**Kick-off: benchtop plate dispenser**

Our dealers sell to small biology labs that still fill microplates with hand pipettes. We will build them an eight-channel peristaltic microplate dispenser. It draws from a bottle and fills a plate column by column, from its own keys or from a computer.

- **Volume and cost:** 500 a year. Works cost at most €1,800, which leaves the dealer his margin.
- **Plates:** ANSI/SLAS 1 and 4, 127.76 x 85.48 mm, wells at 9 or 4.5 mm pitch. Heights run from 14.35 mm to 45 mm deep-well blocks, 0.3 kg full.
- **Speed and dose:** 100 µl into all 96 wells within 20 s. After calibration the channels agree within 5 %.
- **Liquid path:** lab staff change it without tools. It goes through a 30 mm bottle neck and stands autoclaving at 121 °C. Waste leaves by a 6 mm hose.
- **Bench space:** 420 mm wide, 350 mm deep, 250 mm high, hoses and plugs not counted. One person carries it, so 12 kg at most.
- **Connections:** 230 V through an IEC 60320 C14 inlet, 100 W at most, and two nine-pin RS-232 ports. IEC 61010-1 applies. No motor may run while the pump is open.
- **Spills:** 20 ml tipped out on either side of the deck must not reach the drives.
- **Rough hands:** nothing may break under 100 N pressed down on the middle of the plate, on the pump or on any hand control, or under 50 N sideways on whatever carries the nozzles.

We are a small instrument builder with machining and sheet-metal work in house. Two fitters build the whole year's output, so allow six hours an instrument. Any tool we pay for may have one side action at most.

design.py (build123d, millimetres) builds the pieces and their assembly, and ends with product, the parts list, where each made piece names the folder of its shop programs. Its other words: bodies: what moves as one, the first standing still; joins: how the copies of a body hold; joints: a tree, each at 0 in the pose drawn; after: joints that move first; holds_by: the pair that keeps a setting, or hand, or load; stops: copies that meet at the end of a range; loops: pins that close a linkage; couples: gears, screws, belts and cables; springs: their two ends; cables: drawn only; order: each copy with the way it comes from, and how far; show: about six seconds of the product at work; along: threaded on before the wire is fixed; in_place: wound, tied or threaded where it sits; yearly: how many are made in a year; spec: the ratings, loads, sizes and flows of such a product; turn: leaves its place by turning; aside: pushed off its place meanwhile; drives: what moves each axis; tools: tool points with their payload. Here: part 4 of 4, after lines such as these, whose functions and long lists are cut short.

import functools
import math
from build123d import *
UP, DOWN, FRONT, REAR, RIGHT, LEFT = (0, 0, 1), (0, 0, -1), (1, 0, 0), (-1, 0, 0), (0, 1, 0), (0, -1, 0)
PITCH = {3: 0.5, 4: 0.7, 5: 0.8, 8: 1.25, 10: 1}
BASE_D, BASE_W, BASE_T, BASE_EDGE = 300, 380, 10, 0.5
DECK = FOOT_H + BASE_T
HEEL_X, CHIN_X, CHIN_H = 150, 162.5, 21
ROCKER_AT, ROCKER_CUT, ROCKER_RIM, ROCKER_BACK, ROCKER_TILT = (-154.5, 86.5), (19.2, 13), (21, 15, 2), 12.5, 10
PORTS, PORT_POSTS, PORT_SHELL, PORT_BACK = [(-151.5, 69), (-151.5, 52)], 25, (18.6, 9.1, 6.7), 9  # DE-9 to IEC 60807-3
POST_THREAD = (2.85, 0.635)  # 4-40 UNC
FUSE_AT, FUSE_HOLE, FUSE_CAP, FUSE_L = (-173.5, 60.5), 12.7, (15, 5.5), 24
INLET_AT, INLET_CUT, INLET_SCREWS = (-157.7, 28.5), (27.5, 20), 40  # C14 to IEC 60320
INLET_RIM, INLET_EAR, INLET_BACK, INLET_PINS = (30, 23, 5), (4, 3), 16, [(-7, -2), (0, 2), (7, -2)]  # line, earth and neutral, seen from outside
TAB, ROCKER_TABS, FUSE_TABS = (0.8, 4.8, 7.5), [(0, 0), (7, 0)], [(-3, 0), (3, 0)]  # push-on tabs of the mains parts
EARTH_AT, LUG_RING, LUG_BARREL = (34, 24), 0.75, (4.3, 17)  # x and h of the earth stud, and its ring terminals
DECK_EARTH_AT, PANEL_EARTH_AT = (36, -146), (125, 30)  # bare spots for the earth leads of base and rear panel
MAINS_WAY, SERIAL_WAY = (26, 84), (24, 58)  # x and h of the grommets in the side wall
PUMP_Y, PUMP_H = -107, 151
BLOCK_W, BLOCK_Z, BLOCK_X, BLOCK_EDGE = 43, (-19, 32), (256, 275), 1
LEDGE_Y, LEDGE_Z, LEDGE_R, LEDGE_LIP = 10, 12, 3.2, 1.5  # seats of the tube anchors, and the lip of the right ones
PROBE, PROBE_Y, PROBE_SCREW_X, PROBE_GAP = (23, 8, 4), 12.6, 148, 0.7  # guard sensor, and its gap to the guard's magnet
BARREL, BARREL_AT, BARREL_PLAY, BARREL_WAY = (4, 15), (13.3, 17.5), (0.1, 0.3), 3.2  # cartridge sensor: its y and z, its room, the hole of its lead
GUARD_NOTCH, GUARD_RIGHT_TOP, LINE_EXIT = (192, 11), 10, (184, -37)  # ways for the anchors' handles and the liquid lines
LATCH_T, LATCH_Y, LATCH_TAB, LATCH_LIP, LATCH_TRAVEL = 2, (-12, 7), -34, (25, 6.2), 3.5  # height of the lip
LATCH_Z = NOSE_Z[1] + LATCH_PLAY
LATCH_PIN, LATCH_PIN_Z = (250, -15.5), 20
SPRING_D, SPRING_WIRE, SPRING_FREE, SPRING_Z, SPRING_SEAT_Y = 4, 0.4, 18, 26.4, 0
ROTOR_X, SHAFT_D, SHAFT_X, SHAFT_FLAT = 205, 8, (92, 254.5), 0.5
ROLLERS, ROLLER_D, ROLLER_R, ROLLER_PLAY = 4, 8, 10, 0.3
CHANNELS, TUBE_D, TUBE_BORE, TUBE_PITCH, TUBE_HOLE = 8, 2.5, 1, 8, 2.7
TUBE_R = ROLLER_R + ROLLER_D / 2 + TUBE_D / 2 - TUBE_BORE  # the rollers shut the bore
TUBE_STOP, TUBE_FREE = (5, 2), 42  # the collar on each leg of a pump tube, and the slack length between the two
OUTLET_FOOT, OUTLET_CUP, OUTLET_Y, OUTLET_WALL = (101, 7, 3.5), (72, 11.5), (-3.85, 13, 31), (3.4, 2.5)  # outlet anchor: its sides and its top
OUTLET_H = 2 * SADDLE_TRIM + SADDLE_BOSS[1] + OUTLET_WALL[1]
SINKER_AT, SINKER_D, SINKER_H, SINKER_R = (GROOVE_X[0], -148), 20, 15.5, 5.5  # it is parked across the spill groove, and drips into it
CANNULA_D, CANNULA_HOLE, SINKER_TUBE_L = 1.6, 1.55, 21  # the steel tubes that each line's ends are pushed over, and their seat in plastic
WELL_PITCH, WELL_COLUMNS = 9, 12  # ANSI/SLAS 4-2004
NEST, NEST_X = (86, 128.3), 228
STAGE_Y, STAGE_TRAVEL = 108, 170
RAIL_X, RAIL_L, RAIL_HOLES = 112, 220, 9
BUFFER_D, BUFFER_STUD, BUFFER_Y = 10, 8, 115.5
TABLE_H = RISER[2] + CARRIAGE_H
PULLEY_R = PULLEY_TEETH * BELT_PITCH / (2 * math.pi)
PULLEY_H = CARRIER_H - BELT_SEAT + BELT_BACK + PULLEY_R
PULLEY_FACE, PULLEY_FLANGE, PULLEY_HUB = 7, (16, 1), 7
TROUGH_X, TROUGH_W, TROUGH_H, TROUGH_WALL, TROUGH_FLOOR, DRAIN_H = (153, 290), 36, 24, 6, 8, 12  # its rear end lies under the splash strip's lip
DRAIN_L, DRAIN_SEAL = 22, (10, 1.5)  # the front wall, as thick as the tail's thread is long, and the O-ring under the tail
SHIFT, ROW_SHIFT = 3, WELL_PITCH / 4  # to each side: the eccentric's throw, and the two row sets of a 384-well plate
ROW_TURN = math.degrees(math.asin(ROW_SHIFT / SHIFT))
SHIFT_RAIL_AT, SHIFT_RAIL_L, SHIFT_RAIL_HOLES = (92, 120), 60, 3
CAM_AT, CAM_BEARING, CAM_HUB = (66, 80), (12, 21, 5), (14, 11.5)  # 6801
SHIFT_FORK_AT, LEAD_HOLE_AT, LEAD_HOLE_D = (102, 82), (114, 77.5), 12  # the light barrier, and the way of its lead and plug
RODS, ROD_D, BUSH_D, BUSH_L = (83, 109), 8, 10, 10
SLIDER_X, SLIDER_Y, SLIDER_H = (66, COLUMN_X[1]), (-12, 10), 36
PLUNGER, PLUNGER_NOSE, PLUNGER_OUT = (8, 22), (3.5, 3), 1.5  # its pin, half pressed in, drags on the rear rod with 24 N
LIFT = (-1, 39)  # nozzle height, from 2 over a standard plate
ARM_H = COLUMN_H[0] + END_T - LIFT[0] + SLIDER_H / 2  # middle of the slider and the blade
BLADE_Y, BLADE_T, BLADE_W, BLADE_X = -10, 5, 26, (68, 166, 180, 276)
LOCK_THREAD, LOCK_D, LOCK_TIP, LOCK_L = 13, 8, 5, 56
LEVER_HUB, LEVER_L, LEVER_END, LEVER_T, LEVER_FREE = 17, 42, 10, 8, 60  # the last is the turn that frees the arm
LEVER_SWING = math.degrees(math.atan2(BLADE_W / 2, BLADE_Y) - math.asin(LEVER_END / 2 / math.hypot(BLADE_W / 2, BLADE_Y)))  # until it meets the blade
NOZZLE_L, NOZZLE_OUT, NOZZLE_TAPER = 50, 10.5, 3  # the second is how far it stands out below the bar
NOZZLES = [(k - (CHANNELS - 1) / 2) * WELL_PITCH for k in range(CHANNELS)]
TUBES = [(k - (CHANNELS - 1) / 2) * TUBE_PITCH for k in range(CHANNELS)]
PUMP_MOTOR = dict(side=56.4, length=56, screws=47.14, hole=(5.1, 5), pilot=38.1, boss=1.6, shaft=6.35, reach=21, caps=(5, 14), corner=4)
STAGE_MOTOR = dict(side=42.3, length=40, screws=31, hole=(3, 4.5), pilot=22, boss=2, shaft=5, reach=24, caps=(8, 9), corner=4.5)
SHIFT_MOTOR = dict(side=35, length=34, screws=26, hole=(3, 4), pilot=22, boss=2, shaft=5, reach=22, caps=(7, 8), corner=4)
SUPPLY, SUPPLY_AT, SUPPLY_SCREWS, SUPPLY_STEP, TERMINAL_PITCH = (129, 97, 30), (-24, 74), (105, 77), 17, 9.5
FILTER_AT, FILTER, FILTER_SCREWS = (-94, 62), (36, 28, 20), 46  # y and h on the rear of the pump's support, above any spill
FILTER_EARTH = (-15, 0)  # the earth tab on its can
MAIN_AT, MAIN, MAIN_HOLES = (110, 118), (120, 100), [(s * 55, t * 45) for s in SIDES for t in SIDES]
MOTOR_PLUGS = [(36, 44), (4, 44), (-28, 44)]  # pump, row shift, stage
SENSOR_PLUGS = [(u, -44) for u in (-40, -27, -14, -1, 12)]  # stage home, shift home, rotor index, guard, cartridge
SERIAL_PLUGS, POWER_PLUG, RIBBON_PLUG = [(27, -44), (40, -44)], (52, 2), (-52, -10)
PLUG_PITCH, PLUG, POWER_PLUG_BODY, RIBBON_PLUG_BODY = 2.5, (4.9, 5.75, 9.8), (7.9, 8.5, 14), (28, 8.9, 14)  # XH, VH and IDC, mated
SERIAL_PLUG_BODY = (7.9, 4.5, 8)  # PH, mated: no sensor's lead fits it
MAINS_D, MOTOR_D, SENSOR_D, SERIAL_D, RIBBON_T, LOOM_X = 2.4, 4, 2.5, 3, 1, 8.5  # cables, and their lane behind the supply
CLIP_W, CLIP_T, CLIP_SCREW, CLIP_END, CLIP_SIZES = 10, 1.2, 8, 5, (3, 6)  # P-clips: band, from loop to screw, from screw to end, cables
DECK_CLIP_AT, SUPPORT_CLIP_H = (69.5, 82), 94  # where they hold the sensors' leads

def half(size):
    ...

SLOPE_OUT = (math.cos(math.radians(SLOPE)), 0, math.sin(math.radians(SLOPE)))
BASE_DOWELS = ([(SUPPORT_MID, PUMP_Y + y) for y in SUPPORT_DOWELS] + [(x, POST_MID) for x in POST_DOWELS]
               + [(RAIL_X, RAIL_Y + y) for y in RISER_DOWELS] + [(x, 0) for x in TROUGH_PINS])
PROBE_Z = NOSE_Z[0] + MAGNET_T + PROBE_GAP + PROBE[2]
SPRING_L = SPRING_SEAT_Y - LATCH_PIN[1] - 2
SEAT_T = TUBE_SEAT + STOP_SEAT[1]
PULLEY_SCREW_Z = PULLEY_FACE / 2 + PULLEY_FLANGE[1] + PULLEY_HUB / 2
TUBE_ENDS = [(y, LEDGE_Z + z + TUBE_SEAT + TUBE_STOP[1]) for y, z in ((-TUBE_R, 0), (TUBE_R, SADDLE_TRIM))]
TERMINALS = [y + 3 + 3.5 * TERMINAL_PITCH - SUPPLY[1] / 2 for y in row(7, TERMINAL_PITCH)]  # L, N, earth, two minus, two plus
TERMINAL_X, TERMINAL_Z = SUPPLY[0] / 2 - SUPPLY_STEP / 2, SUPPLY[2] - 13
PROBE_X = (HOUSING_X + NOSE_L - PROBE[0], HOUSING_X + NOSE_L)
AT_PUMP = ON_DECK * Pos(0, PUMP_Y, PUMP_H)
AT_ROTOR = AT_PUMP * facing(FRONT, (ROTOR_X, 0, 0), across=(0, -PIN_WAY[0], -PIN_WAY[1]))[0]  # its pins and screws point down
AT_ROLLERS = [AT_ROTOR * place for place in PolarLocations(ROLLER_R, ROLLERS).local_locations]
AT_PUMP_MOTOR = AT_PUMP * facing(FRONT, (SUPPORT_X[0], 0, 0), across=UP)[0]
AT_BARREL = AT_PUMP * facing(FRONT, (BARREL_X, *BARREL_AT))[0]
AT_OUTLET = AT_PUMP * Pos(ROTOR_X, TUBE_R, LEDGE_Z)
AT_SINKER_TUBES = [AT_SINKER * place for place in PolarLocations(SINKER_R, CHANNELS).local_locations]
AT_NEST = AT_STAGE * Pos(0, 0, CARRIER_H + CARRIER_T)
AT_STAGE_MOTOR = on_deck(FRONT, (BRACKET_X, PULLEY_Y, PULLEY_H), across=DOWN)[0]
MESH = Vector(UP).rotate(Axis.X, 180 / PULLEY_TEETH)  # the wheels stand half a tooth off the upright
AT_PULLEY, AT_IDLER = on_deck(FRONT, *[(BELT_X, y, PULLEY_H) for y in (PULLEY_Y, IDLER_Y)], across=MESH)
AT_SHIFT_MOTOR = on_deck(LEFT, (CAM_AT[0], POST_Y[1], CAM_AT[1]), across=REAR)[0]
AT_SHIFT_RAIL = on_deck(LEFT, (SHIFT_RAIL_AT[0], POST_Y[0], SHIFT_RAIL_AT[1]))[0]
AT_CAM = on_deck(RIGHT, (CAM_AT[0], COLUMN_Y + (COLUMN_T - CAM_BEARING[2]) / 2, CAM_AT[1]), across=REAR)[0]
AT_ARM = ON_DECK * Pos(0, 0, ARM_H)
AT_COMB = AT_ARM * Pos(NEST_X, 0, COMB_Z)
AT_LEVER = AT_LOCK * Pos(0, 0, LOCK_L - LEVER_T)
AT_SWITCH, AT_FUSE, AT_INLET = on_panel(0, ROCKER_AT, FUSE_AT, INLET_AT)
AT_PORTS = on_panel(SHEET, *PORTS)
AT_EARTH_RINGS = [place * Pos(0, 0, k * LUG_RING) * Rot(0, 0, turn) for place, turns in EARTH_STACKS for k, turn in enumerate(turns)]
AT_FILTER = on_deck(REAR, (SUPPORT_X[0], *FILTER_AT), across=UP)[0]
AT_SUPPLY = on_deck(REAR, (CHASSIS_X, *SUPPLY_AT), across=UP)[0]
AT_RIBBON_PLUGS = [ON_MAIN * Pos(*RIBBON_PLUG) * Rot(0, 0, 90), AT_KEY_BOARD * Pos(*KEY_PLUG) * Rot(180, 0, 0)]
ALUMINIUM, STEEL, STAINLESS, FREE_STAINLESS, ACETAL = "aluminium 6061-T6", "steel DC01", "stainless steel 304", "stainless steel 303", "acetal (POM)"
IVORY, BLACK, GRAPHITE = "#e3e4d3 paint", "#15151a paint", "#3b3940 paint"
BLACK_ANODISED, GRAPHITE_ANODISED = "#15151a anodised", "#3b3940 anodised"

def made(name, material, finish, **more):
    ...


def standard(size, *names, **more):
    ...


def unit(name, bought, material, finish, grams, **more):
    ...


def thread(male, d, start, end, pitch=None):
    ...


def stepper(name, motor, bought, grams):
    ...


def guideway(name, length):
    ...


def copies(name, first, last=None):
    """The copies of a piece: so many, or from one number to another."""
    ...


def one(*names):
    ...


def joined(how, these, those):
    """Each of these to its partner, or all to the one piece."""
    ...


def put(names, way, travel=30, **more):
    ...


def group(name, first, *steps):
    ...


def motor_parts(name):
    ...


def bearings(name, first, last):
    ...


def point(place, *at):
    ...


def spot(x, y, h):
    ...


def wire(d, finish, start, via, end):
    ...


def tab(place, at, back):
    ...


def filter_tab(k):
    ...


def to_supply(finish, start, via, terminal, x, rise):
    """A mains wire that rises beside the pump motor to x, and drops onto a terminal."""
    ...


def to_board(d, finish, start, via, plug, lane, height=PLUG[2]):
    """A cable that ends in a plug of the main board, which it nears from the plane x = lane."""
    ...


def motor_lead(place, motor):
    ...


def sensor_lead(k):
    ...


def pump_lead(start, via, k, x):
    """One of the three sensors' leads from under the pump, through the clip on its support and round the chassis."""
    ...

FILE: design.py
def serial_lead(k, rise_y, lane_h):
    """From a port through its grommet, along the rear panel, and down in front of the sensors' leads."""
    x, h, lane = SERIAL_WAY[0], SERIAL_WAY[1] + half(SERIAL_D + 2)[1 - k], LOOM_X + SERIAL_D
    via = [(x, *PORTS[k]), (x, -133, h), (x, rise_y, h), (LOOM_X, rise_y + 4, lane_h), (lane, MAIN_AT[0] - SERIAL_PLUGS[k][0], lane_h)]
    return to_board(SERIAL_D, GREY, point(AT_PORTS[k], 0, 0, -PORT_BACK), via, SERIAL_PLUGS[k], lane, SERIAL_PLUG_BODY[2])


def inlet_line(k):
    """From a pump tube back under the latch, out through the guard's notch and down onto its tube in the sinker."""
    x, (y, z) = ROTOR_X + TUBES[k], TUBE_ENDS[0]
    h, exit_x, end = PUMP_H + z + 3.1 * TUBE_D, LINE_EXIT[0] - 2.3 * (2 - k if k < 2 else k + 1), point(AT_SINKER_TUBES[k], 0, 0, SINKER_TUBE_L)
    via = [(x, PUMP_Y + y, h), *[(exit_x, PUMP_Y + y + TUBE_D * (k - 2), h)] * (k > 1), (exit_x, PUMP_Y + LINE_EXIT[1], h), (end[0] - 5, end[1] + 7, 70), (*end[:2], 2 * SINKER_H)]
    return wire(TUBE_D, "clear", point(AT_PUMP, x, y, z), via, end)


def outlet_line(k):
    """From a pump tube up through its anchor, and in a loose bow onto its nozzle."""
    x, (y, z), r, out = ROTOR_X + TUBES[k], TUBE_ENDS[1], 3.1 * TUBE_D, LEDGE_Z + OUTLET_H - OUTLET_WALL[1]
    bow = [["frame", point(AT_PUMP, x, y, z), UP], ["frame", point(AT_PUMP, x, y, out), UP], ["frame", point(AT_PUMP, x, y + r, out + r), RIGHT],
           ["frame", point(AT_PUMP, x, y + OUTLET_Y[2], LEDGE_Z + OUTLET_CUP[1] + TUBE_D), (0, 0.8, -0.6)]]
    return {"d": TUBE_D, "finish": "clear", "through": bow + [["arm", point(AT_COMB, NOZZLES[k], 0, NOZZLE_L - NOZZLE_OUT), DOWN]]}


CLIP_LANE, MAINS_Y = (DECK_CLIP_AT[1], CLIP_T + CLIP_SIZES[0] / 2), PUMP_Y + PUMP_MOTOR["side"] / 2 + 3.2
FILTER_WAYS = [(filter_tab(k)[1], filter_tab(k)[2] - DECK) for k in range(4)]  # y and h: neutral in and out, live in and out
COUNTERSUNK = dict(threads=[thread(True, 3, (0, 0, -1.65), (0, 0, -8))])

SWITCH, INLET = "snap-in mains rocker switch, 1-pole, 250 V 6 A, 4.8 mm tabs", "IEC appliance inlet C14, 10 A 250 V, screwed, 4.8 mm tabs"
PORT, IDLER, BUFFER = "D-sub panel plug DE-9, solder cups, 4-40 rivets", "timing idler GT2, 20 teeth, 6 mm belt, stainless ball bearings, bore 5", "rubber bump stop 10 x 10, stud M4 x 8"
MAINS_FILTER, POWER_SUPPLY = "mains filter 250 V 3 A, chassis mount, 4.8 mm tabs, earth tab on its can", "enclosed power supply 24 V 108 W, 4.5 A, 129 x 97 x 30, with hinged terminal cover"
ROTOR_BEARING, ROLLER_BEARING = "stainless ball bearing S608-2RS, 8 x 22 x 7, rubber seals", "stainless ball bearing S683-2RS, 3 x 7 x 3, rubber seals"
DRAG_PLUNGER = "spring plunger M8 x 22, pin, socket, steel, 10 to 38 N"
OUT, INTO = SLOPE_OUT, tuple(-a for a in SLOPE_OUT)
BROWN, BLUE, GREEN, GREY = "brown plastic", "blue plastic", "#6fae2f plastic", "grey plastic"
EARTH_ENDS = [point(place, LUG_BARREL[1], 0, LUG_BARREL[0] / 2) for place in AT_EARTH_RINGS]
FORWARD, LATCH_PARTS = CHIN_X + BASE_D / 2, one("Latch", "Latch pin", "Latch guide pin")

product = {
    "name": "Peristaltic microplate dispenser",
    "yearly": 500,
    "pieces": {
        **made("Base", ALUMINIUM, BLACK_ANODISED),
        **made("Cover", "PC-ABS V0", IVORY),
        **made("Rear panel", STEEL, IVORY),
        **made("Connector panel", STEEL, IVORY),
        **made("Rear angle", STEEL, "zinc steel"),
        **made("Splash strip", STEEL, BLACK),
        **made("Chassis", STEEL, "zinc steel"),
        **made("Pump support", ALUMINIUM, "aluminium"),
        **made("Pump housing", ALUMINIUM, GRAPHITE_ANODISED),
        **made("Pump block", ALUMINIUM, GRAPHITE_ANODISED),
        **made("Top bar", ALUMINIUM, GRAPHITE_ANODISED),
        **made("Guard", STEEL, GRAPHITE),
        **made("Latch", "stainless steel 301, quarter-hard", "stainless steel"),
        **made("Latch spring", STAINLESS, "stainless steel"),
        **made("Rotor shaft", FREE_STAINLESS, "stainless steel"),
        **made("Rotor disc", FREE_STAINLESS, "stainless steel"),
        **made("Roller", FREE_STAINLESS, "stainless steel"),
        **made("Index disc", ALUMINIUM, BLACK_ANODISED),
        **made("Inlet anchor", "PP-GF30", "black plastic"),
        **made("Outlet anchor", "PP-GF30", "black plastic", set=True),
        **made("Saddle", "PP-GF30", "black plastic"),
        **made("Sinker", "PVDF", "black plastic"),  # unfilled: it sinks, withstands reagents, and stretches round its pressed-in tubes
        **made("Riser", ALUMINIUM, "aluminium"),
        **made("Carriage plate", ALUMINIUM, "aluminium"),
        **made("Stage flag", STEEL, "zinc steel"),
        **made("Belt clamp", ALUMINIUM, "aluminium"),
        **made("Motor bracket", STEEL, "zinc steel"),
        **made("Carrier", ALUMINIUM, "aluminium"),
        **made("Plate guide", ACETAL, "black plastic"),
        **made("Trough", "PP", "white plastic"),
        **made("Column support", ALUMINIUM, "aluminium"),
        **made("Eccentric", "brass C360", "brass"),
        **made("Column plate", ALUMINIUM, "aluminium"),
        **made("End block", ALUMINIUM, "aluminium"),
        **made("Slider", ALUMINIUM, "aluminium", threads=[thread(False, LOCK_D, (SLIDER_X[1], 0, 0), (RODS[1] + BUSH_D / 2, 0, 0)),
                                                         thread(False, PLUNGER[0], (SLIDER_X[0], 0, 0), (RODS[0] - BUSH_D / 2, 0, 0))]),
        **made("Lock screw", "brass C360, half-hard", "nickel", threads=[thread(True, LOCK_D, (0, 0, 0), (0, 0, LOCK_THREAD))]),
        **made("Lock lever", ALUMINIUM, BLACK_ANODISED),
        **made("Blade", STAINLESS, "stainless steel"),
        **made("Nozzle holder", ACETAL, "black plastic"),
        **made("Nozzle bar", "PP-GF30", "white plastic"),
        **made("Key plate", "aluminium 5052-H32", "#55607a anodised"),
        **made("Key spacer", "PET", "clear", flexible=True),
        **made("Overlay", "PET", "clear", flexible=True),
        **made("Main board", "FR4", "green"),
        **made("Key board", "FR4", "green"),
        # Medium thread lock goes on the set screws, the drag plunger, and the screws of motors, idler, bracket, rails, flag,
        # top bar, carrier, clamp, column and blade; none goes near the cover. It is not listed as a join
        **standard("ISO4762 M3x6", "Main board screw", "Key board screw", "Stage motor screw", "Column screw", "Flag screw"),
        **standard("ISO4762 M3x8", "Foot screw", "Filter screw", "Sensor screw", "Guard sensor screw", "Clamp screw"),
        **standard("ISO4762 M3x10", "Stage rail screw", "Shift rail screw", "Shift motor screw"),
        **standard("ISO4762 M3x12", "Carrier screw"),
        **standard("ISO4762 M4x10", "Deck screw", "Bracket screw", "Earth screw", "Clip screw"),
        **standard("ISO4762 M4x10", "Bar screw", finish="blackened steel"),
        **standard("ISO4762 M4x12", "Housing screw", "Pump motor screw", "Riser screw", "End block screw", "Blade screw"),
        **standard("ISO4762 M5x16", "Support screw"),
        **standard("ISO4762 M5x25", "Idler screw"),
        **standard("ISO7045 M3x4", "Supply screw"),
        **standard("ISO7045 M4x8", "Rear screw", finish=IVORY),
        **standard("ISO4026 M3x4", "Index screw"),
        **standard("ISO4026 M3x6", "Pulley screw", "Eccentric screw"),
        **standard("ISO4026 M4x5", "Lever screw"),
        **standard("ISO4026 M4x6", "Rod screw"),
        **standard("TAPPING 2.9x16", "Tension screw", material=STAINLESS, finish="stainless steel"),
        **standard("INSERT M4x6", "Cover insert"),
        **standard("ISO10511 M3", "Key plate nut"),
        **standard("ISO4032 M4", "Earth nut"),
        **standard("ISO7089 M3", "Supply washer"),
        **standard("ISO7089 M4", "Clip washer", "Bracket washer"),
        **standard("NYLON M4", "Rear washer"),
        **standard("ISO2338 3x8", "Bar dowel", "Anchor pin", "Carrier dowel", "End block dowel", "Blade dowel", "Holder dowel", material=STAINLESS, finish="stainless steel"),
        **standard("ISO2338 3x12", "Shift flag"),
        **standard("ISO2338 4x6", "Latch guide pin"),
        **standard("ISO2338 4x10", "Deck dowel"),
        **standard("ISO2338 4x16", "Latch pin"),
        **standard("CLINCH M3", "Strip nut", "Inlet nut"),
        **standard("CLINCH M4", "Rear nut"),
        **standard("STANDOFF M3x8", "Main standoff", "Key standoff"),
        **standard("STUD M3x10", "Key plate stud"),
        **standard("STUD M4x15", "Earth stud"),
        **standard("STUD M4x8", "Panel stud", finish=IVORY),  # its head is coated with the panel; its thread and the spot round it stay bare
        **standard("ORING 10x1.5", "Drain seal", material="rubber EPDM"),
        **standard("BEARING 6801", "Cam bearing inner", "Cam bearing outer"),
        **standard("MAGNET 6x3", "Guard magnet", "Sensor magnet"),
        **standard("MAGNET 3x4", "Cartridge magnet"),  # samarium cobalt, which bears the autoclave
        **unit("Rotor bearing inner", ROTOR_BEARING, "stainless steel 420", "ground steel", 3.5),
        **unit("Rotor bearing outer", ROTOR_BEARING, "stainless steel 420", "ground steel", 8.5),
        **unit("Roller bearing inner", ROLLER_BEARING, "stainless steel 420", "ground steel", 0.15),
        **unit("Roller bearing outer", ROLLER_BEARING, "stainless steel 420", "ground steel", 0.3),
        **unit("Wave washer", "wave spring washer for bearing 608, 21.6 x 17.8 x 0.3, 30 N", "stainless spring steel 301", "stainless steel", 0.277, flexible=True),
        **unit("Bearing shim", "shim ring DIN 988, 16 x 22 x 0.3", STAINLESS, "stainless steel", 0.4),
        **unit("Drag plunger body", DRAG_PLUNGER, "mild steel", "blackened steel", 5.38, threads=[thread(True, PLUNGER[0], (0, 0, -PLUNGER[1]), (0, 0, 0))]),
        **unit("Drag plunger pin", DRAG_PLUNGER, "hardened steel", "hardened steel", 0.533),
        **unit("Sinker tube", "stainless cannula 1.6 x 1 x 22, blunt, with end collar", "stainless steel 316", "stainless steel", 0.26),
        **unit("Nozzle", "stainless dispensing tip, drawn tube 1.6 x 1 x 50, with collar, jet 0.33", "stainless steel 316", "stainless steel", 0.5),
        **unit("Tooth washer", "serrated lock washer M4, DIN 6798 A, 4.3 x 8 x 0.5", "zinc steel", "zinc steel", 0.14),
        **unit("Side screw", "countersunk cross-recess screw M3 x 8, ISO 7046", STAINLESS, "stainless steel", 0.5, **COUNTERSUNK),
        **unit("Guide screw", "countersunk cross-recess screw M3 x 8, ISO 7046", STAINLESS, "stainless steel", 0.5, **COUNTERSUNK),
        **unit("Inlet screw", "countersunk cross-recess screw M3 x 8, ISO 7046", STAINLESS, "blackened steel", 0.5, **COUNTERSUNK),
        **unit("Holder screw", "knurled thumb screw M4 x 16, with collar, head 16 x 9.5", FREE_STAINLESS, "stainless steel", 9.1, threads=[thread(True, 4, (0, 0, 0), (0, 0, -16))]),
        **unit("Bar clamp screw", "knurled thumb screw M4 x 16, with collar, head 16 x 9.5", FREE_STAINLESS, "stainless steel", 9.1, threads=[thread(True, 4, (0, 0, 0), (0, 0, -16))]),
        **unit("Cross pin", "slotted spring pin ISO 8752 3 x 26, heavy duty, 6.32 kN", "stainless spring steel 301", "stainless steel", 0.86, flexible=True),
        **unit("Foot", "rubber foot 15 x 8, screw hole M3, 5 kg", "rubber", "black rubber", 1.6),
        **unit("Buffer stud", BUFFER, "zinc steel", "zinc steel", 1.4, threads=[thread(True, 4, (0, 0, 0), (0, 0, -BUFFER_STUD))]),
        **unit("Buffer rubber", BUFFER, "rubber", "black rubber", 0.8),
        **unit("Drain tail", "long-thread hose tail M10x1 x 22, hose 6 mm, straight, stainless", "stainless steel 316", "stainless steel", 20.5,
               threads=[thread(True, 10, (0, 0, -DRAIN_SEAL[1]), (0, 0, -DRAIN_L))]),
        **unit("Earth washer", "spring lock washer M4, DIN 127 B, 4.1 x 7.6 x 0.9", "zinc steel", "zinc steel", 0.186),
        **unit("Grommet", "rubber grommet for a 16 mm hole, 16 x 12, 1.5 mm panel", "rubber", "black rubber", 1.38, flexible=True),
        **unit("Deck clip", "nylon P-clip 3 mm, 10 wide, M4, black", "pa6", "black plastic", 0.5, flexible=True),
        **unit("Support clip", "nylon P-clip 6 mm, 10 wide, M4, black", "pa6", "black plastic", 0.65, flexible=True),
        **unit("Idler spacer", "aluminium round spacer M5 x 8, plain, outside 10", ALUMINIUM, "aluminium", 1.2),
        **unit("Rod", "ground shaft 8 f7 x 100, hardened stainless steel", "stainless steel 420", "ground steel", 39),
        **unit("Bush", "wrapped composite bush 8 x 10 x 10", "mild steel strip with sintered bronze and PTFE lining", "tin-plated steel", 2.1),
        **stepper("Pump", PUMP_MOTOR, "NEMA stepper motor 23, 56 x 56, D shaft 6.35, 1.2 N m, 1.8 A winding", (105.8, 588.3, 5.9)),
        **stepper("Stage", STAGE_MOTOR, "NEMA stepper motor 17, 42 x 40, D shaft 5, 0.42 N m", (53.2, 222.6, 4.1)),
        **stepper("Shift", SHIFT_MOTOR, "NEMA stepper motor 14, 35 x 34, D shaft 5, 0.18 N m", (32.2, 134, 3.8)),
        **guideway("Stage", RAIL_L),
        **guideway("Shift", SHIFT_RAIL_L),
        **unit("Coupling", "clamp beam coupling 20 x 25, bores 6.35 and 8, 1.5 N m", "aluminium 7075-T6", "aluminium", 17),
        **unit("Pulley", "GT2 pulley with one set screw, 20 teeth, for 6 mm belt, bore 5", ALUMINIUM, "aluminium", 6, threads=[thread(False, 3, (PULLEY_FLANGE[0] / 2, 0, PULLEY_SCREW_Z), (2.5, 0, PULLEY_SCREW_Z))]),
        **unit("Idler race", IDLER, "stainless steel 420", "ground steel", 2.4),
        **unit("Idler wheel", IDLER, ALUMINIUM, "aluminium", 2.6),
        **unit("Belt", "timing belt round-tooth GT2 2 mm, 6 wide, endless, 520 long, 260 teeth", "rubber", "black rubber", 3.8, flexible=True),
        # Each channel is one two-stop tube from sinker to nozzle. The eight are a matched set, with bores within 0.015 and collars within 0.5,
        # which is 5 % of dose; the saddles are set by weighing, and the cartridge is changed whole.
        **unit("Pump tube", f"silicone two-stop pump tube 1 x 2.5, 50 Shore A, collars {TUBE_FREE} apart, from a matched set", "silicone", "clear", 0.5, tube=TUBE_D),
        **unit("Microplate", "96-well microplate, ANSI/SLAS", "PS", "clear", 45, prop=True),
        **unit("Mains switch housing", SWITCH, "pa66", "black plastic", 2.8),
        **unit("Mains switch rocker", SWITCH, "pa66", "black plastic", 0.9),
        **unit("Fuse holder", "snap-in panel fuse holder 5 x 20 for a D hole, with fuse T 3.15 A 250 V", "pa66", "black plastic", 6),
        **unit("Mains inlet", INLET, "pa6", "black plastic", 9),
        **unit("Mains inlet pins", INLET, "brass", "nickel", 3),
        **unit("Serial port", PORT, "steel", "#a39a80 chromated zinc", 6, threads=[thread(False, POST_THREAD[0], (x, 0, 0), (x, 0, -4), POST_THREAD[1]) for x in half(PORT_POSTS)]),
        **unit("Serial port pins", PORT, "brass", "gold", 0.6),
        **unit("Jack post", "D-sub jack post 4-40, 5.5 high", "brass", "nickel", 1.1, threads=[thread(True, POST_THREAD[0], (0, 0, 0), (0, 0, -6), POST_THREAD[1])]),
        **unit("Earth terminal", "ring lug for M4, crimped on 1 mm2", "copper, tinned", "tin", 0.6),
        **unit("Mains filter", MAINS_FILTER, "steel", "tin", 45),
        **unit("Mains filter terminals", MAINS_FILTER, "pa66", "black plastic", 1.5),
        **unit("Terminal cover", POWER_SUPPLY, "PC V0", "clear", 2),
        **unit("Power supply", POWER_SUPPLY, "aluminium", "aluminium", 340,
               threads=[thread(False, 3, (x, y, 0), (x, y, 2)) for x in half(SUPPLY_SCREWS[0]) for y in half(SUPPLY_SCREWS[1])]),
        **unit("Home sensor", "slotted optical home switch 5-24 V, NPN, slot 6, with lead", "PC", "black plastic", 4),
        **unit("Guard sensor", "flat Hall switch 3.8-24 V, NPN, either pole, on at 10 mT, with lead", "PBT-GF30", "black plastic", 4),
        **unit("Cartridge sensor", "barrel Hall switch 4 x 15, 3.8-24 V, NPN, either pole, on at 5 mT, with lead", "PBT-GF30", "black plastic", 0.4),
        **unit("Motor plug", "JST XH header and plug, 4 pins, 3 A", "pa66", "white plastic", 0.8),
        **unit("Sensor plug", "JST XH header and plug, 3 pins, 3 A", "pa66", "white plastic", 0.6),
        **unit("Serial plug", "JST PH header and plug, 3 pins, 2 A", "pa66", "white plastic", 0.3),
        **unit("Power plug", "JST VH header and plug, 2 pins, 10 A", "pa66", "white plastic", 1.2),
        **unit("Ribbon plug", "IDC box header and plug, 2 x 8 pins", "PBT-GF30", "black plastic", 3.5),
        **unit("Key", "tactile switch 6 x 6, 8.5 high, through-hole, 1.6 N", "pa6", "black plastic", 0.35),
        **unit("Display", "LED display, 4 digits of 14 mm, common cathode, red", "PC", "#3a0c0c plastic", 8),
    },
    "bodies": {
        "frame": one("Base"),
        "rotor": [*one("Pump motor shaft", "Coupling", "Rotor shaft", "Index disc", "Index screw"), *copies("Rotor disc", 2), *copies("Cross pin", 2),
                  *copies("Rotor bearing inner", 2), *copies("Roller bearing outer", 2 * ROLLERS)],
        **{f"roller {k}": [f"Roller-{k}", f"Roller bearing inner-{k}", f"Roller bearing inner-{k + ROLLERS}"] for k in range(1, ROLLERS + 1)},
        "stage": [*one("Stage carriage", "Carriage plate", "Stage flag", "Carrier", "Belt clamp", "Microplate"), *copies("Carrier screw", 4), *copies("Clamp screw", 2),
                  *copies("Carrier dowel", 2), *copies("Flag screw", 2), *copies("Plate guide", 4), *copies("Guide screw", 8)],
        "pulley": one("Stage motor shaft", "Pulley", "Pulley screw"),
        "idler": one("Idler wheel"),
        "eccentric": one("Shift motor shaft", "Eccentric", "Eccentric screw", "Cam bearing inner"),
        "cam ring": one("Cam bearing outer"),
        "column": [*one("Shift carriage", "Column plate", "Shift flag"), *copies("Column screw", 4), *copies("End block", 2), *copies("End block screw", 4),
                   *copies("End block dowel", 2), *copies("Rod", 2), *copies("Rod screw", 4)],
        "arm": [*one("Slider", "Blade", "Nozzle holder", "Bar clamp screw", "Nozzle bar"), *copies("Bush", 4), *copies("Blade screw", 2), *copies("Holder screw", 2),
                *one("Drag plunger body", "Drag plunger pin", "Holder dowel"), *copies("Blade dowel", 2), *copies("Nozzle", CHANNELS)],
        "lock": one("Lock screw", "Lock lever", "Lever screw"),
        "latch": LATCH_PARTS,
        "rocker": one("Mains switch rocker"),
    },
    "joins": [
        *joined("press", copies("Deck dowel", len(BASE_DOWELS)), "Base"),
        *joined("press", copies("Cover insert", 3), "Cover"),
        # Clinch nuts, studs and standoffs hold by the sheet that flows into their undercut; spring pins and bushes are sold oversize.
        *joined("press", copies("Strip nut", 2), "Splash strip"),
        *joined("press", copies("Rear nut", 2), "Rear angle"),
        *joined("press", ["Rear nut-3", *copies("Inlet nut", 2), "Earth stud-1"], "Connector panel"),
        *joined("press", one("Panel stud"), "Rear panel"),
        *joined("snap", one("Mains switch housing", "Fuse holder") + copies("Grommet", 2), "Connector panel"),
        *joined("press", copies("Main standoff", 4), "Chassis"),
        *joined("solder", [*copies("Motor plug", 3), *copies("Sensor plug", 5), *copies("Serial plug", 2), *one("Power plug", "Ribbon plug")], "Main board"),
        *joined("press", copies("Key plate stud", 4) + copies("Key standoff", 6), "Key plate"),
        *joined("glue", one("Key spacer", "Key spacer", "Overlay"), one("Key plate", "Cover", "Key spacer")),
        *joined("solder", [*copies("Key", 18), "Display-1", "Ribbon plug-2"], "Key board"),
        *joined("clamp", one("Pump motor shaft", "Rotor shaft"), "Coupling"),
        *joined("press", copies("Cross pin", 2), copies("Rotor disc", 2)),
        *joined("press", copies("Cross pin", 2), "Rotor shaft"),
        # The inner rings are a j5 push fit on their ground journals, and go on first; the outer rings, whose load stands still, slide into their seats.
        *joined("press", copies("Roller bearing inner", 2 * ROLLERS), copies("Roller", ROLLERS) * 2),
        *joined("press", copies("Rotor bearing inner", 2), "Rotor shaft"),
        *joined("press", copies("Anchor pin", 2), one("Pump housing", "Pump block")),
        *joined("press", copies("Serial port pins", 2), copies("Serial port", 2)),
        *joined("glue", [*copies("Guard magnet", 2), "Sensor magnet-1"], one("Pump housing", "Pump block", "Guard")),
        *joined("magnet", copies("Guard magnet", 2), "Guard"),
        *joined("glue", one("Cartridge sensor"), "Pump housing"),
        *joined("stake", one("Outlet anchor"), "Cartridge magnet"),
        *joined("press", copies("Bar dowel", 4), "Top bar"),
        *joined("press", LATCH_PARTS[1:], "Latch"),
        *joined("press", copies("Carrier dowel", 2), "Carriage plate"),
        *joined("press", ["Shift flag-1", *copies("End block dowel", 2)], "Column plate"),
        *joined("press", [*copies("Blade dowel", 2), "Holder dowel-1"], one("Slider", "Slider", "Nozzle holder")),
        *joined("press", copies("Nozzle", CHANNELS), "Nozzle bar"),
        *joined("press", copies("Sinker tube", CHANNELS), "Sinker"),
        *joined("glue", one("Cam bearing inner"), "Eccentric"),
        *joined("press", copies("Bush", 4), "Slider"),
        # The sinker is parked on the deck; in use it lies in the user's bottle, which isn't drawn
        *joined("rests", one("Trough", "Sinker", "Microplate"), one("Base", "Base", "Carrier")),
    ],
    "joints": [
        {"name": "pump", "type": "hinge", "on": "frame", "moves": "rotor", "at": point(AT_ROTOR), "axis": FRONT},
        *[{"name": f"roller {k}", "type": "hinge", "on": "rotor", "moves": f"roller {k}", "at": point(place), "axis": FRONT} for k, place in enumerate(AT_ROLLERS, 1)],
        {"name": "stage", "type": "slide", "on": "frame", "moves": "stage", "at": spot(RAIL_X, STAGE_Y, TABLE_H), "axis": RIGHT, "range": [-STAGE_TRAVEL, 0]},
        {"name": "pulley", "type": "hinge", "on": "frame", "moves": "pulley", "at": point(AT_PULLEY), "axis": FRONT},
        {"name": "idler", "type": "hinge", "on": "frame", "moves": "idler", "at": point(AT_IDLER), "axis": FRONT},
        {"name": "shift", "type": "hinge", "on": "frame", "moves": "eccentric", "at": point(AT_CAM), "axis": RIGHT, "range": [-90, 90]},
        {"name": "cam ring", "type": "hinge", "on": "eccentric", "moves": "cam ring", "at": point(AT_CAM, 0, SHIFT, 0), "axis": RIGHT},
        {"name": "column", "type": "slide", "on": "frame", "moves": "column", "at": point(AT_SHIFT_RAIL), "axis": FRONT, "range": [-SHIFT, SHIFT]},
        {"name": "lift", "type": "slide", "on": "column", "moves": "arm", "at": spot(sum(RODS) / 2, 0, ARM_H), "axis": UP, "range": LIFT,
         "after": {"lock": LEVER_FREE}, "holds_by": ["Lock screw-1", "Rod-2"]},
        {"name": "lock", "type": "screw", "on": "arm", "moves": "lock", "at": spot(SLIDER_X[1], 0, ARM_H), "axis": FRONT, "pitch": PITCH[LOCK_D], "range": [0, LEVER_SWING]},
        {"name": "latch", "type": "slide", "on": "frame", "moves": "latch", "at": point(AT_PUMP, LATCH_PIN[0], 0, LATCH_Z), "axis": RIGHT, "range": [0, LATCH_TRAVEL]},
        {"name": "rocker", "type": "hinge", "on": "frame", "moves": "rocker", "at": point(AT_SWITCH, 0, 0, ROCKER_RIM[2] / 2), "axis": UP, "range": [0, 2 * ROCKER_TILT]},
    ],
    "stops": [
        {"joint": "lift", "at": LIFT[0], "between": ["Slider-1", "End block-1"]},
        {"joint": "lift", "at": LIFT[1], "between": ["Slider-1", "End block-2"]},
        {"joint": "lock", "at": LEVER_SWING, "between": ["Lock lever-1", "Blade-1"]},
        {"joint": "latch", "at": 0, "between": ["Latch guide pin-1", "Pump block-1"]},
        {"joint": "latch", "at": LATCH_TRAVEL, "between": ["Latch pin-1", "Pump block-1"]},
    ],
    "loops": [{"between": ["column", "cam ring"], "type": "slot", "at": point(AT_CAM, 0, SHIFT, CAM_BEARING[2] / 2), "axis": RIGHT, "along": UP}],
    "couples": [
        {"follows": "pulley", "drive": "stage", "ratio": math.degrees(1 / PULLEY_R), "between": ["Pulley-1", "Belt clamp-1"], "belt": "Belt-1"},
        {"follows": "idler", "drive": "pulley", "between": ["Idler wheel-1", "Pulley-1"], "belt": "Belt-1"},
    ],
    "springs": [{"copy": "Latch spring-1", "from": ["frame", point(AT_PUMP, LATCH_PIN[0], SPRING_SEAT_Y, SPRING_Z)],
                 "to": ["latch", point(AT_PUMP, LATCH_PIN[0], SPRING_SEAT_Y - SPRING_L, SPRING_Z)]}],
    "drives": [
        {"joint": "pump", "by": ["Pump motor stator-1", "Pump motor shaft-1"], "rated": 0.6, "peak": 0.85, "speed": 1800},
        {"joint": "stage", "by": ["Stage motor stator-1", "Stage motor shaft-1"], "rated": 20, "peak": 26, "speed": 200},
        {"joint": "shift", "by": ["Shift motor stator-1", "Shift motor shaft-1"], "rated": 0.09, "peak": 0.13, "speed": 600},
    ],
    "tools": [{"on": "Carrier-1", "at": point(AT_NEST, NEST_X, 0, 0), "payload_kg": 0.3}],
    # Mains, 100-240 V, 2 A at most: inlet, fuse T 3.15 A, rocker, filter, supply. Earth goes to its own stud, and from there by leads to the supply,
    # to the pump's support and on to the filter's can, and to the base and on to the rear panel; each lug lies on a toothed washer and bare metal.
    # Toothed washers bond the splash strip to the base, and screws in bare threads the chassis. Every push-on sleeve is fully insulated.
    # 24 V 4.5 A from the supply to the main board: choppers for pump (1.28 A, in a 1.8 A winding), row shift (0.65 A) and stage (1.15 A), each on a 4-core cable.
    # 5 V 1 A from the main board's converter: controller, RS-232 to both ports, the ribbon to the key board,
    # and a 3-core cable to each sensor (stage home, shift home, rotor index, guard, cartridge). No motor has a brake or encoder.
    # The stop key, the guard sensor and the cartridge sensor each take the enable from all three choppers.
    "cables": [
        wire(MAINS_D, BROWN, tab(AT_INLET, INLET_PINS[0], INLET_BACK), [(44, -150.7, 26.5), (44, -176.5, FUSE_AT[1])], tab(AT_FUSE, FUSE_TABS[1], FUSE_L)),
        wire(MAINS_D, BROWN, tab(AT_FUSE, FUSE_TABS[0], FUSE_L), [(44, -170.5, FUSE_AT[1]), (44, -161.5, ROCKER_AT[1])], tab(AT_SWITCH, ROCKER_TABS[1], ROCKER_BACK)),
        wire(MAINS_D, BROWN, tab(AT_SWITCH, ROCKER_TABS[0], ROCKER_BACK), [(32, *ROCKER_AT), (29, -136, 85), (29, FILTER_WAYS[2][0], 85), (29, *FILTER_WAYS[2])], filter_tab(2)),
        wire(MAINS_D, BLUE, tab(AT_INLET, INLET_PINS[2], INLET_BACK), [(52, -164.7, 26.5), (52, -143, 76), (26, -143, 85), (26, -109, 85), (29, *FILTER_WAYS[0])], filter_tab(0)),
        wire(MAINS_D, GREEN, tab(AT_INLET, INLET_PINS[1], INLET_BACK), [(38, INLET_AT[0], 30.5), (38, -150, 52), (*EARTH_ENDS[0][:2], 52)], EARTH_ENDS[0]),
        to_supply(BROWN, filter_tab(3), [(29, *FILTER_WAYS[3]), (29, MAINS_Y, 85)], 0, 38, 148),
        to_supply(BLUE, filter_tab(1), [(26, *FILTER_WAYS[1]), (26, MAINS_Y, 75)], 1, 34, 152),
        to_supply(GREEN, EARTH_ENDS[3], [(58, EARTH_ENDS[3][1], 48), (58, -134, 76), (23, -134, 81.5), (23, MAINS_Y, 81.5)], 2, 30, 156),
        wire(MAINS_D, GREEN, EARTH_ENDS[1], [(EARTH_ENDS[7][0], EARTH_ENDS[1][1], EARTH_AT[1])], EARTH_ENDS[7]),
        wire(MAINS_D, GREEN, EARTH_ENDS[8], [(EARTH_ENDS[8][0], -81, EARTH_AT[1]), (28, -81, EARTH_AT[1]), (28, FILTER_AT[0], FILTER_AT[1] + FILTER_EARTH[0])],
             point(AT_FILTER, *FILTER_EARTH, FILTER[2] + TAB[2])),
        wire(MAINS_D, GREEN, EARTH_ENDS[2], [(9, EARTH_ENDS[2][1], EARTH_AT[1]), (9, DECK_EARTH_AT[1], EARTH_ENDS[4][2] - DECK)], EARTH_ENDS[4]),
        wire(MAINS_D, GREEN, EARTH_ENDS[5], [(61, DECK_EARTH_AT[1], 3), (61, -92, 4), (LOOM_X, -92, PANEL_EARTH_AT[1]), (LOOM_X, 60, PANEL_EARTH_AT[1]),
                                             (EARTH_ENDS[6][0], 90, PANEL_EARTH_AT[1])], EARTH_ENDS[6]),
        *[to_board(MAINS_D, finish, point(AT_SUPPLY, TERMINAL_X + 3.3, TERMINALS[k], TERMINAL_Z + 1), [(26, SUPPLY_AT[0] + TERMINALS[k], h), (13, y, h)],
                   (POWER_PLUG[0], POWER_PLUG[1] + v), 13, POWER_PLUG_BODY[2]) for finish, k, h, y, v in (("red plastic", 6, 146, 42, 2), ("black plastic", 4, 150, 36, -2))],
        to_board(MOTOR_D, GREY, motor_lead(AT_PUMP_MOTOR, PUMP_MOTOR), [(17.4, -50, PUMP_H), (12, 30, 162)], MOTOR_PLUGS[0], 12),
        to_board(MOTOR_D, GREY, motor_lead(AT_SHIFT_MOTOR, SHIFT_MOTOR), [(CAM_AT[0], 69.2, 191), (12, 106, 191)], MOTOR_PLUGS[1], 12),
        to_board(MOTOR_D, GREY, motor_lead(AT_STAGE_MOTOR, STAGE_MOTOR), [(39.4, 104, PULLEY_H), (13, 104, PULLEY_H)], MOTOR_PLUGS[2], 13),
        to_board(SENSOR_D, "black rubber", sensor_lead(0), [(82.5, *CLIP_LANE), (56, *CLIP_LANE), (56, 105, 8), (17, 105, 8), (17, 150, 56)], SENSOR_PLUGS[0], 17),
        to_board(SENSOR_D, "black rubber", sensor_lead(1), [(LEAD_HOLE_AT[0], y, LEAD_HOLE_AT[1]) for y in (27, 90)] + [(60, 90, 54), (60, 110, 54), (17, 110, 54), (17, 137, 56)], SENSOR_PLUGS[1], 17),
        pump_lead(sensor_lead(2), (115.5, -95, 170), 0, 53.5),
        pump_lead(point(AT_PUMP, PROBE_X[0], PROBE_Y, PROBE_Z - PROBE[2] / 2), (123, PUMP_Y + PROBE_Y, PUMP_H + PROBE_Z - PROBE[2] / 2), 1, 50),
        pump_lead(point(AT_BARREL), (110, PUMP_Y + BARREL_AT[0], PUMP_H + BARREL_AT[1]), 2, 57),
        serial_lead(0, -109, 107.5), serial_lead(1, -104, 104),
        to_board(RIBBON_T, GREY, point(AT_RIBBON_PLUGS[1], 0, 0, RIBBON_PLUG_BODY[2]), [(108, 134, 170.7), (70, 150, 190), (16, 162, 190)], RIBBON_PLUG, 16, RIBBON_PLUG_BODY[2]),
        *[line(k) for line in (inlet_line, outlet_line) for k in range(CHANNELS)],
    ],
    "order": [
        {"put": one("Base")},
        put(copies("Foot", 4), DOWN), put(copies("Foot screw", 4), DOWN),
        put(copies("Deck dowel", len(BASE_DOWELS)), UP),
        put("Home sensor", UP), put(copies("Sensor screw", 2), UP),
        put("Deck clip", UP), put("Clip washer", UP), put("Clip screw", UP),
        put("Tooth washer-2", UP), put("Earth terminal-5", UP), put("Earth terminal-6", UP), put("Earth washer-3", UP), put("Earth screw", UP),
        group("strip", "Splash strip", put("Strip nut-1", RIGHT, 15), put("Strip nut-2", LEFT, 15)), put("@strip", UP),
        put(copies("Tooth washer", 4, 6), UP, 40), put(copies("Deck screw", 6, 8), UP, 40),
        put("Riser", UP), put(copies("Riser screw", 4), UP),
        put(one("Stage rail", "Stage carriage"), UP),
        put(copies("Stage rail screw", 7), UP), put(copies("Stage rail screw", 8, 9), UP, aside={"Stage carriage-1": [0, -80, 0]}),
        put(copies("Buffer stud", 2) + copies("Buffer rubber", 2), UP),
        group("connectors", "Connector panel",
              put(["Rear nut-3", *copies("Inlet nut", 2)], FRONT, 60), put("Earth stud", RIGHT), put(copies("Grommet", 2), RIGHT), put("Tooth washer-1", LEFT, 70),
              *[put(f"Earth {name}", LEFT, 70) for name in ("terminal-1", "washer-1", "nut-1", "terminal-2", "terminal-3", "terminal-4", "washer-2", "nut-2")],
              put(copies("Serial port", 2) + copies("Serial port pins", 2), FRONT, 60), put(copies("Jack post", 4), REAR),
              put(one("Mains inlet", "Mains inlet pins"), REAR, 40), put(copies("Inlet screw", 2), REAR),
              put("Fuse holder", REAR, 45), put(one("Mains switch housing", "Mains switch rocker"), REAR, 40)),
        put("@connectors", UP, 40), put(copies("Deck screw", 2), UP, 110),
        *[group(f"roller {k}", [f"Roller-{k}"], put(bearings("Roller", k, k), REAR), put(bearings("Roller", k + ROLLERS, k + ROLLERS), FRONT)) for k in range(1, ROLLERS + 1)],
        group("rotor", "Rotor shaft", put("Rotor disc-1", REAR, 100), put("Cross pin-1", DOWN), *[put(f"@roller {k}", FRONT, 100) for k in range(1, ROLLERS + 1)],
              put("Rotor disc-2", FRONT), put("Cross pin-2", DOWN), put(bearings("Rotor", 1, 1), REAR, 90), put(bearings("Rotor", 2, 2), FRONT)),
        group("pump drive", motor_parts("Pump"), put("Coupling", FRONT)),
        group("pump", "Pump housing",
              put("Anchor pin-1", UP, 40), put("Guard magnet-1", DOWN), put("Guard sensor", DOWN), put("Guard sensor screw", DOWN), put("Cartridge sensor", FRONT),
              put("Home sensor-3", DOWN, 60), put(copies("Sensor screw", 5, 6), DOWN, 60),
              put("Index disc", DOWN, 50), put("@rotor", FRONT, 100), put("Index screw", DOWN, 40),
              put("Pump support", REAR), put(copies("Housing screw", 4), REAR), put("@pump drive", REAR, 50), put(copies("Pump motor screw", 4), REAR, 70),
              put("Support clip", RIGHT), put("Clip washer-2", RIGHT), put("Clip screw-2", RIGHT),
              put(one("Mains filter", "Mains filter terminals"), REAR), put(copies("Filter screw", 2), REAR, 40),
              put("Tooth washer-7", REAR), *[put(f"Earth {name}", REAR) for name in ("terminal-8", "terminal-9", "washer-5", "screw-2")]),
        put("@pump", UP, 120), put(copies("Support screw", 3), DOWN),
        put("Idler spacer", FRONT, 60), {"put": one("Idler race", "Idler wheel"), "path": [[30, 0, 0], [0, 0, 50]]}, put("Idler screw", FRONT, 60),
        group("table", "Carriage plate", put(copies("Carrier dowel", 2), UP), put("Stage flag", DOWN), put(copies("Flag screw", 2), DOWN)), put("@table", UP, 60),
        group("stage drive", motor_parts("Stage"), put("Motor bracket", FRONT, 70), put(copies("Stage motor screw", 4), FRONT), put("Pulley", FRONT), put("Pulley screw", MESH)),

        {"put": ["@stage drive"], "path": [[0, 12, 0], [0, 0, 60]]}, put(copies("Bracket washer", 2), UP, 60), put(copies("Bracket screw", 2), UP, 70),
        {"put": one("Belt"), "in_place": "threaded"},
        {"put": one("Belt clamp"), "path": [[0, 0, 3], [30, 0, 0], [0, 0, 40]]}, put(copies("Clamp screw", 2), UP, 40),
        put("Carrier", UP, 60), put(copies("Carrier screw", 4), UP, 40),
        group("cam", "Eccentric", put(bearings("Cam", 1, 1), LEFT)),
        group("column", "Column plate", put(["Shift flag-1", *copies("End block dowel", 2)], RIGHT), put(copies("End block", 2), LEFT), put(copies("End block screw", 4), RIGHT)),
        group("slider", "Slider", put(copies("Bush", 2), DOWN), put(copies("Bush", 3, 4), UP), put(copies("Blade dowel", 2), LEFT)),
        group("nozzle column", "Column support",
              put(motor_parts("Shift"), RIGHT, 40), put(copies("Shift motor screw", 4), LEFT), put("@cam", LEFT), put("Eccentric screw", UP, 70),
              put("Home sensor-2", LEFT), put(copies("Sensor screw", 3, 4), LEFT),
              put(one("Shift rail", "Shift carriage"), LEFT),
              *[put(f"Shift rail screw-{k}", LEFT, aside={"Shift carriage-1": [x, 0, 0]}) for k, x in ((1, 5), (2, -5))],
              put("@column", LEFT), put(copies("Column screw", 4), LEFT, 40),
              put("@slider", LEFT), put(copies("Rod", 2), UP, 110), put(copies("Rod screw", 4), LEFT), put(one("Drag plunger body", "Drag plunger pin"), REAR),
              put("Blade", LEFT), put(copies("Blade screw", 2), LEFT)),
        put("@nozzle column", UP, 200), put(copies("Support screw", 4, 5), DOWN),
        group("chassis", "Chassis", put(copies("Main standoff", 4), FRONT), put(one("Power supply", "Terminal cover"), REAR), put(copies("Supply washer", 4), FRONT), put(copies("Supply screw", 4), FRONT)),
        put("@chassis", REAR, 80), put(copies("Deck screw", 9, 12), UP, 200),
        group("main board", "Main board", put([*copies("Motor plug", 3), *copies("Sensor plug", 5), *copies("Serial plug", 2), *one("Power plug", "Ribbon plug")], REAR)),
        put("@main board", REAR, 50), put(copies("Main board screw", 4), REAR, 50),
        group("angle", "Rear angle", put(copies("Rear nut", 2), FRONT)), put("@angle", REAR), put(copies("Deck screw", 3, 5), UP, 50),
        group("key board", "Key board", put([*copies("Key", 18), "Display-1"], OUT), put("Ribbon plug-2", INTO)),
        group("keypad", "Key plate", put(copies("Key plate stud", 4) + copies("Key standoff", 6), OUT), put("@key board", INTO), put(copies("Key board screw", 6), INTO)),
        group("cover", "Cover", put(copies("Cover insert", 3), REAR), put("@keypad", OUT, 40), put(copies("Key plate nut", 4), INTO), put("Key spacer", OUT), put("Overlay", OUT)),
        group("pump block", "Pump block", put("Anchor pin-2", UP, 40), put("Guard magnet-2", DOWN), put("Bearing shim", REAR), put("Wave washer", REAR),
              put("Latch spring", LEFT, 40)),
        put("@pump block", FRONT),
        group("latch", "Latch", put(LATCH_PARTS[1:], UP)), put("@latch", UP),
        group("top bar", "Top bar", put(copies("Bar dowel", 4), DOWN)), put("@top bar", UP), put(copies("Bar screw", 4), UP),
        put(copies("Plate guide", 4), UP), put(copies("Guide screw", 8), UP),
        # The cover slides on over the finished mechanism; what follows the rear panel goes on and off without a tool
        put("@cover", FRONT, FORWARD), put("Side screw-1", LEFT), put("Side screw-2", RIGHT),
        group("rear panel", "Rear panel", put("Panel stud", REAR), put("Tooth washer-3", FRONT), *[put(f"Earth {name}", FRONT) for name in ("terminal-7", "washer-4", "nut-3")]),
        put("@rear panel", REAR), put(copies("Rear washer", 6), REAR), put(copies("Rear screw", 6), REAR),
        put("Lock screw", FRONT, 200), put("Lock lever", FRONT, 150), put("Lever screw", UP, 100),
        group("trough", "Trough", put("Drain seal", FRONT), put("Drain tail", FRONT)),
        {"put": ["@trough"], "turn": {"at": spot(TROUGH_X[0], 0, 0), "axis": LEFT, "angle": 2.3}, "path": [[9, 0, 0], [0, 0, 6], [150, 0, 0]]},
        group("holder", "Nozzle holder", put("Holder dowel", LEFT)), {"put": ["@holder"], "path": [[0, 4, 0], [120, 0, 0]]}, put(copies("Holder screw", 2), LEFT),
        # The cartridge goes on with its tubes in their seats: the inlet anchor first, while they are slack; then the outlet anchor is led under
        # the rotor and drawn up by its handle. Its pieces are listed one after another
        {"put": one("Inlet anchor"), "path": [[0, 0, 3.3], [0, -40, 0]], "aside": {name: [0, LATCH_TRAVEL, 0] for name in LATCH_PARTS}},
        group("outlet anchor", "Outlet anchor", put("Cartridge magnet", UP), put(copies("Saddle", CHANNELS), DOWN), put(copies("Tension screw", CHANNELS), UP)),
        {"put": ["@outlet anchor"], "path": [[0, 0, LEDGE_LIP + 0.3], [0, 40, 0]]},
        {"put": copies("Pump tube", CHANNELS), "in_place": "threaded"},
        group("nozzle bar", "Nozzle bar", put(copies("Nozzle", CHANNELS), UP, 50)),
        put("@nozzle bar", UP, 60), put("Bar clamp screw", FRONT),
        group("sinker", "Sinker", put(copies("Sinker tube", CHANNELS), DOWN)), put("@sinker", LEFT, 60),
        group("guard", "Guard", put("Sensor magnet", UP, 60)), {"put": ["@guard"], "path": [[0, 0, -50], [150, 0, 0]]},
        put("Microplate", UP, 60),
    ],
    "show": [
        {"move": {"rocker": 2 * ROCKER_TILT, "lock": LEVER_FREE}, "seconds": 0.3},
        {"move": {"lift": 30}, "seconds": 0.5},
        {"move": {"lift": 0}, "seconds": 0.5},
        {"move": {"lock": 0, "pump": 360}, "seconds": 0.4},
        {"move": {"stage": WELL_PITCH * (WELL_COLUMNS - 1) / 2 - STAGE_Y, "shift": -ROW_TURN}, "seconds": 0.6},
        {"move": {"stage": -WELL_PITCH * (WELL_COLUMNS - 1) / 2 - STAGE_Y, "pump": 3240}, "seconds": 1.6, "steady": True},
        {"move": {"shift": ROW_TURN}, "seconds": 0.3},
        {"move": {"stage": WELL_PITCH * (WELL_COLUMNS - 1) / 2 - STAGE_Y, "pump": 6120}, "seconds": 1.6, "steady": True},
        {"move": {"stage": 0, "shift": 0}, "seconds": 0.6},
    ],
    "spec": {
        "grams": 10000,
        "volts": 230,
        "watts": 100,
        "loads": [  # a hand that leans or knocks, and the pull of eight stretched tubes
            {"on": "Carrier-1", "newtons": 100, "way": DOWN, "at": point(AT_NEST, NEST_X, 0, 0)},
            {"on": "Blade-1", "newtons": 50, "way": RIGHT, "at": point(AT_ARM, BLADE_X[3] - 5, BLADE_Y - BLADE_T, 0)},
            {"on": "Lock screw-1", "newtons": 100, "way": DOWN, "at": point(AT_LEVER, 0, LOCK_D / 2, LEVER_T / 2)},
            {"on": "Pump block-1", "newtons": 100, "way": DOWN, "at": point(AT_PUMP, sum(BLOCK_X) / 2, 0, BLOCK_Z[1])},
            {"on": "Inlet anchor-1", "newtons": 45, "way": DOWN, "at": point(AT_PUMP, ROTOR_X, -TUBE_R, LEDGE_Z + SEAT_T)},
            {"on": "Outlet anchor-1", "newtons": 45, "way": DOWN, "at": point(AT_OUTLET, 0, 0, OUTLET_H)},
        ],
        "flows": [  # one of the eight pump tubes, and the trough's drain
            {"of": "water", "bar": 1, "in": point(AT_PUMP, ROTOR_X + TUBES[0], TUBE_ENDS[0][0], TUBE_ENDS[0][1] - 1),
             "out": point(AT_PUMP, ROTOR_X + TUBES[0], TUBE_ENDS[1][0], TUBE_ENDS[1][1] - 1), "bore": TUBE_BORE},
            {"of": "water", "bar": 0, "in": spot(TROUGH_X[1] - DRAIN_L + 1, 0, DRAIN_H), "out": spot(TROUGH_X[1] + 24, 0, DRAIN_H), "bore": 4},
        ],
    },
}
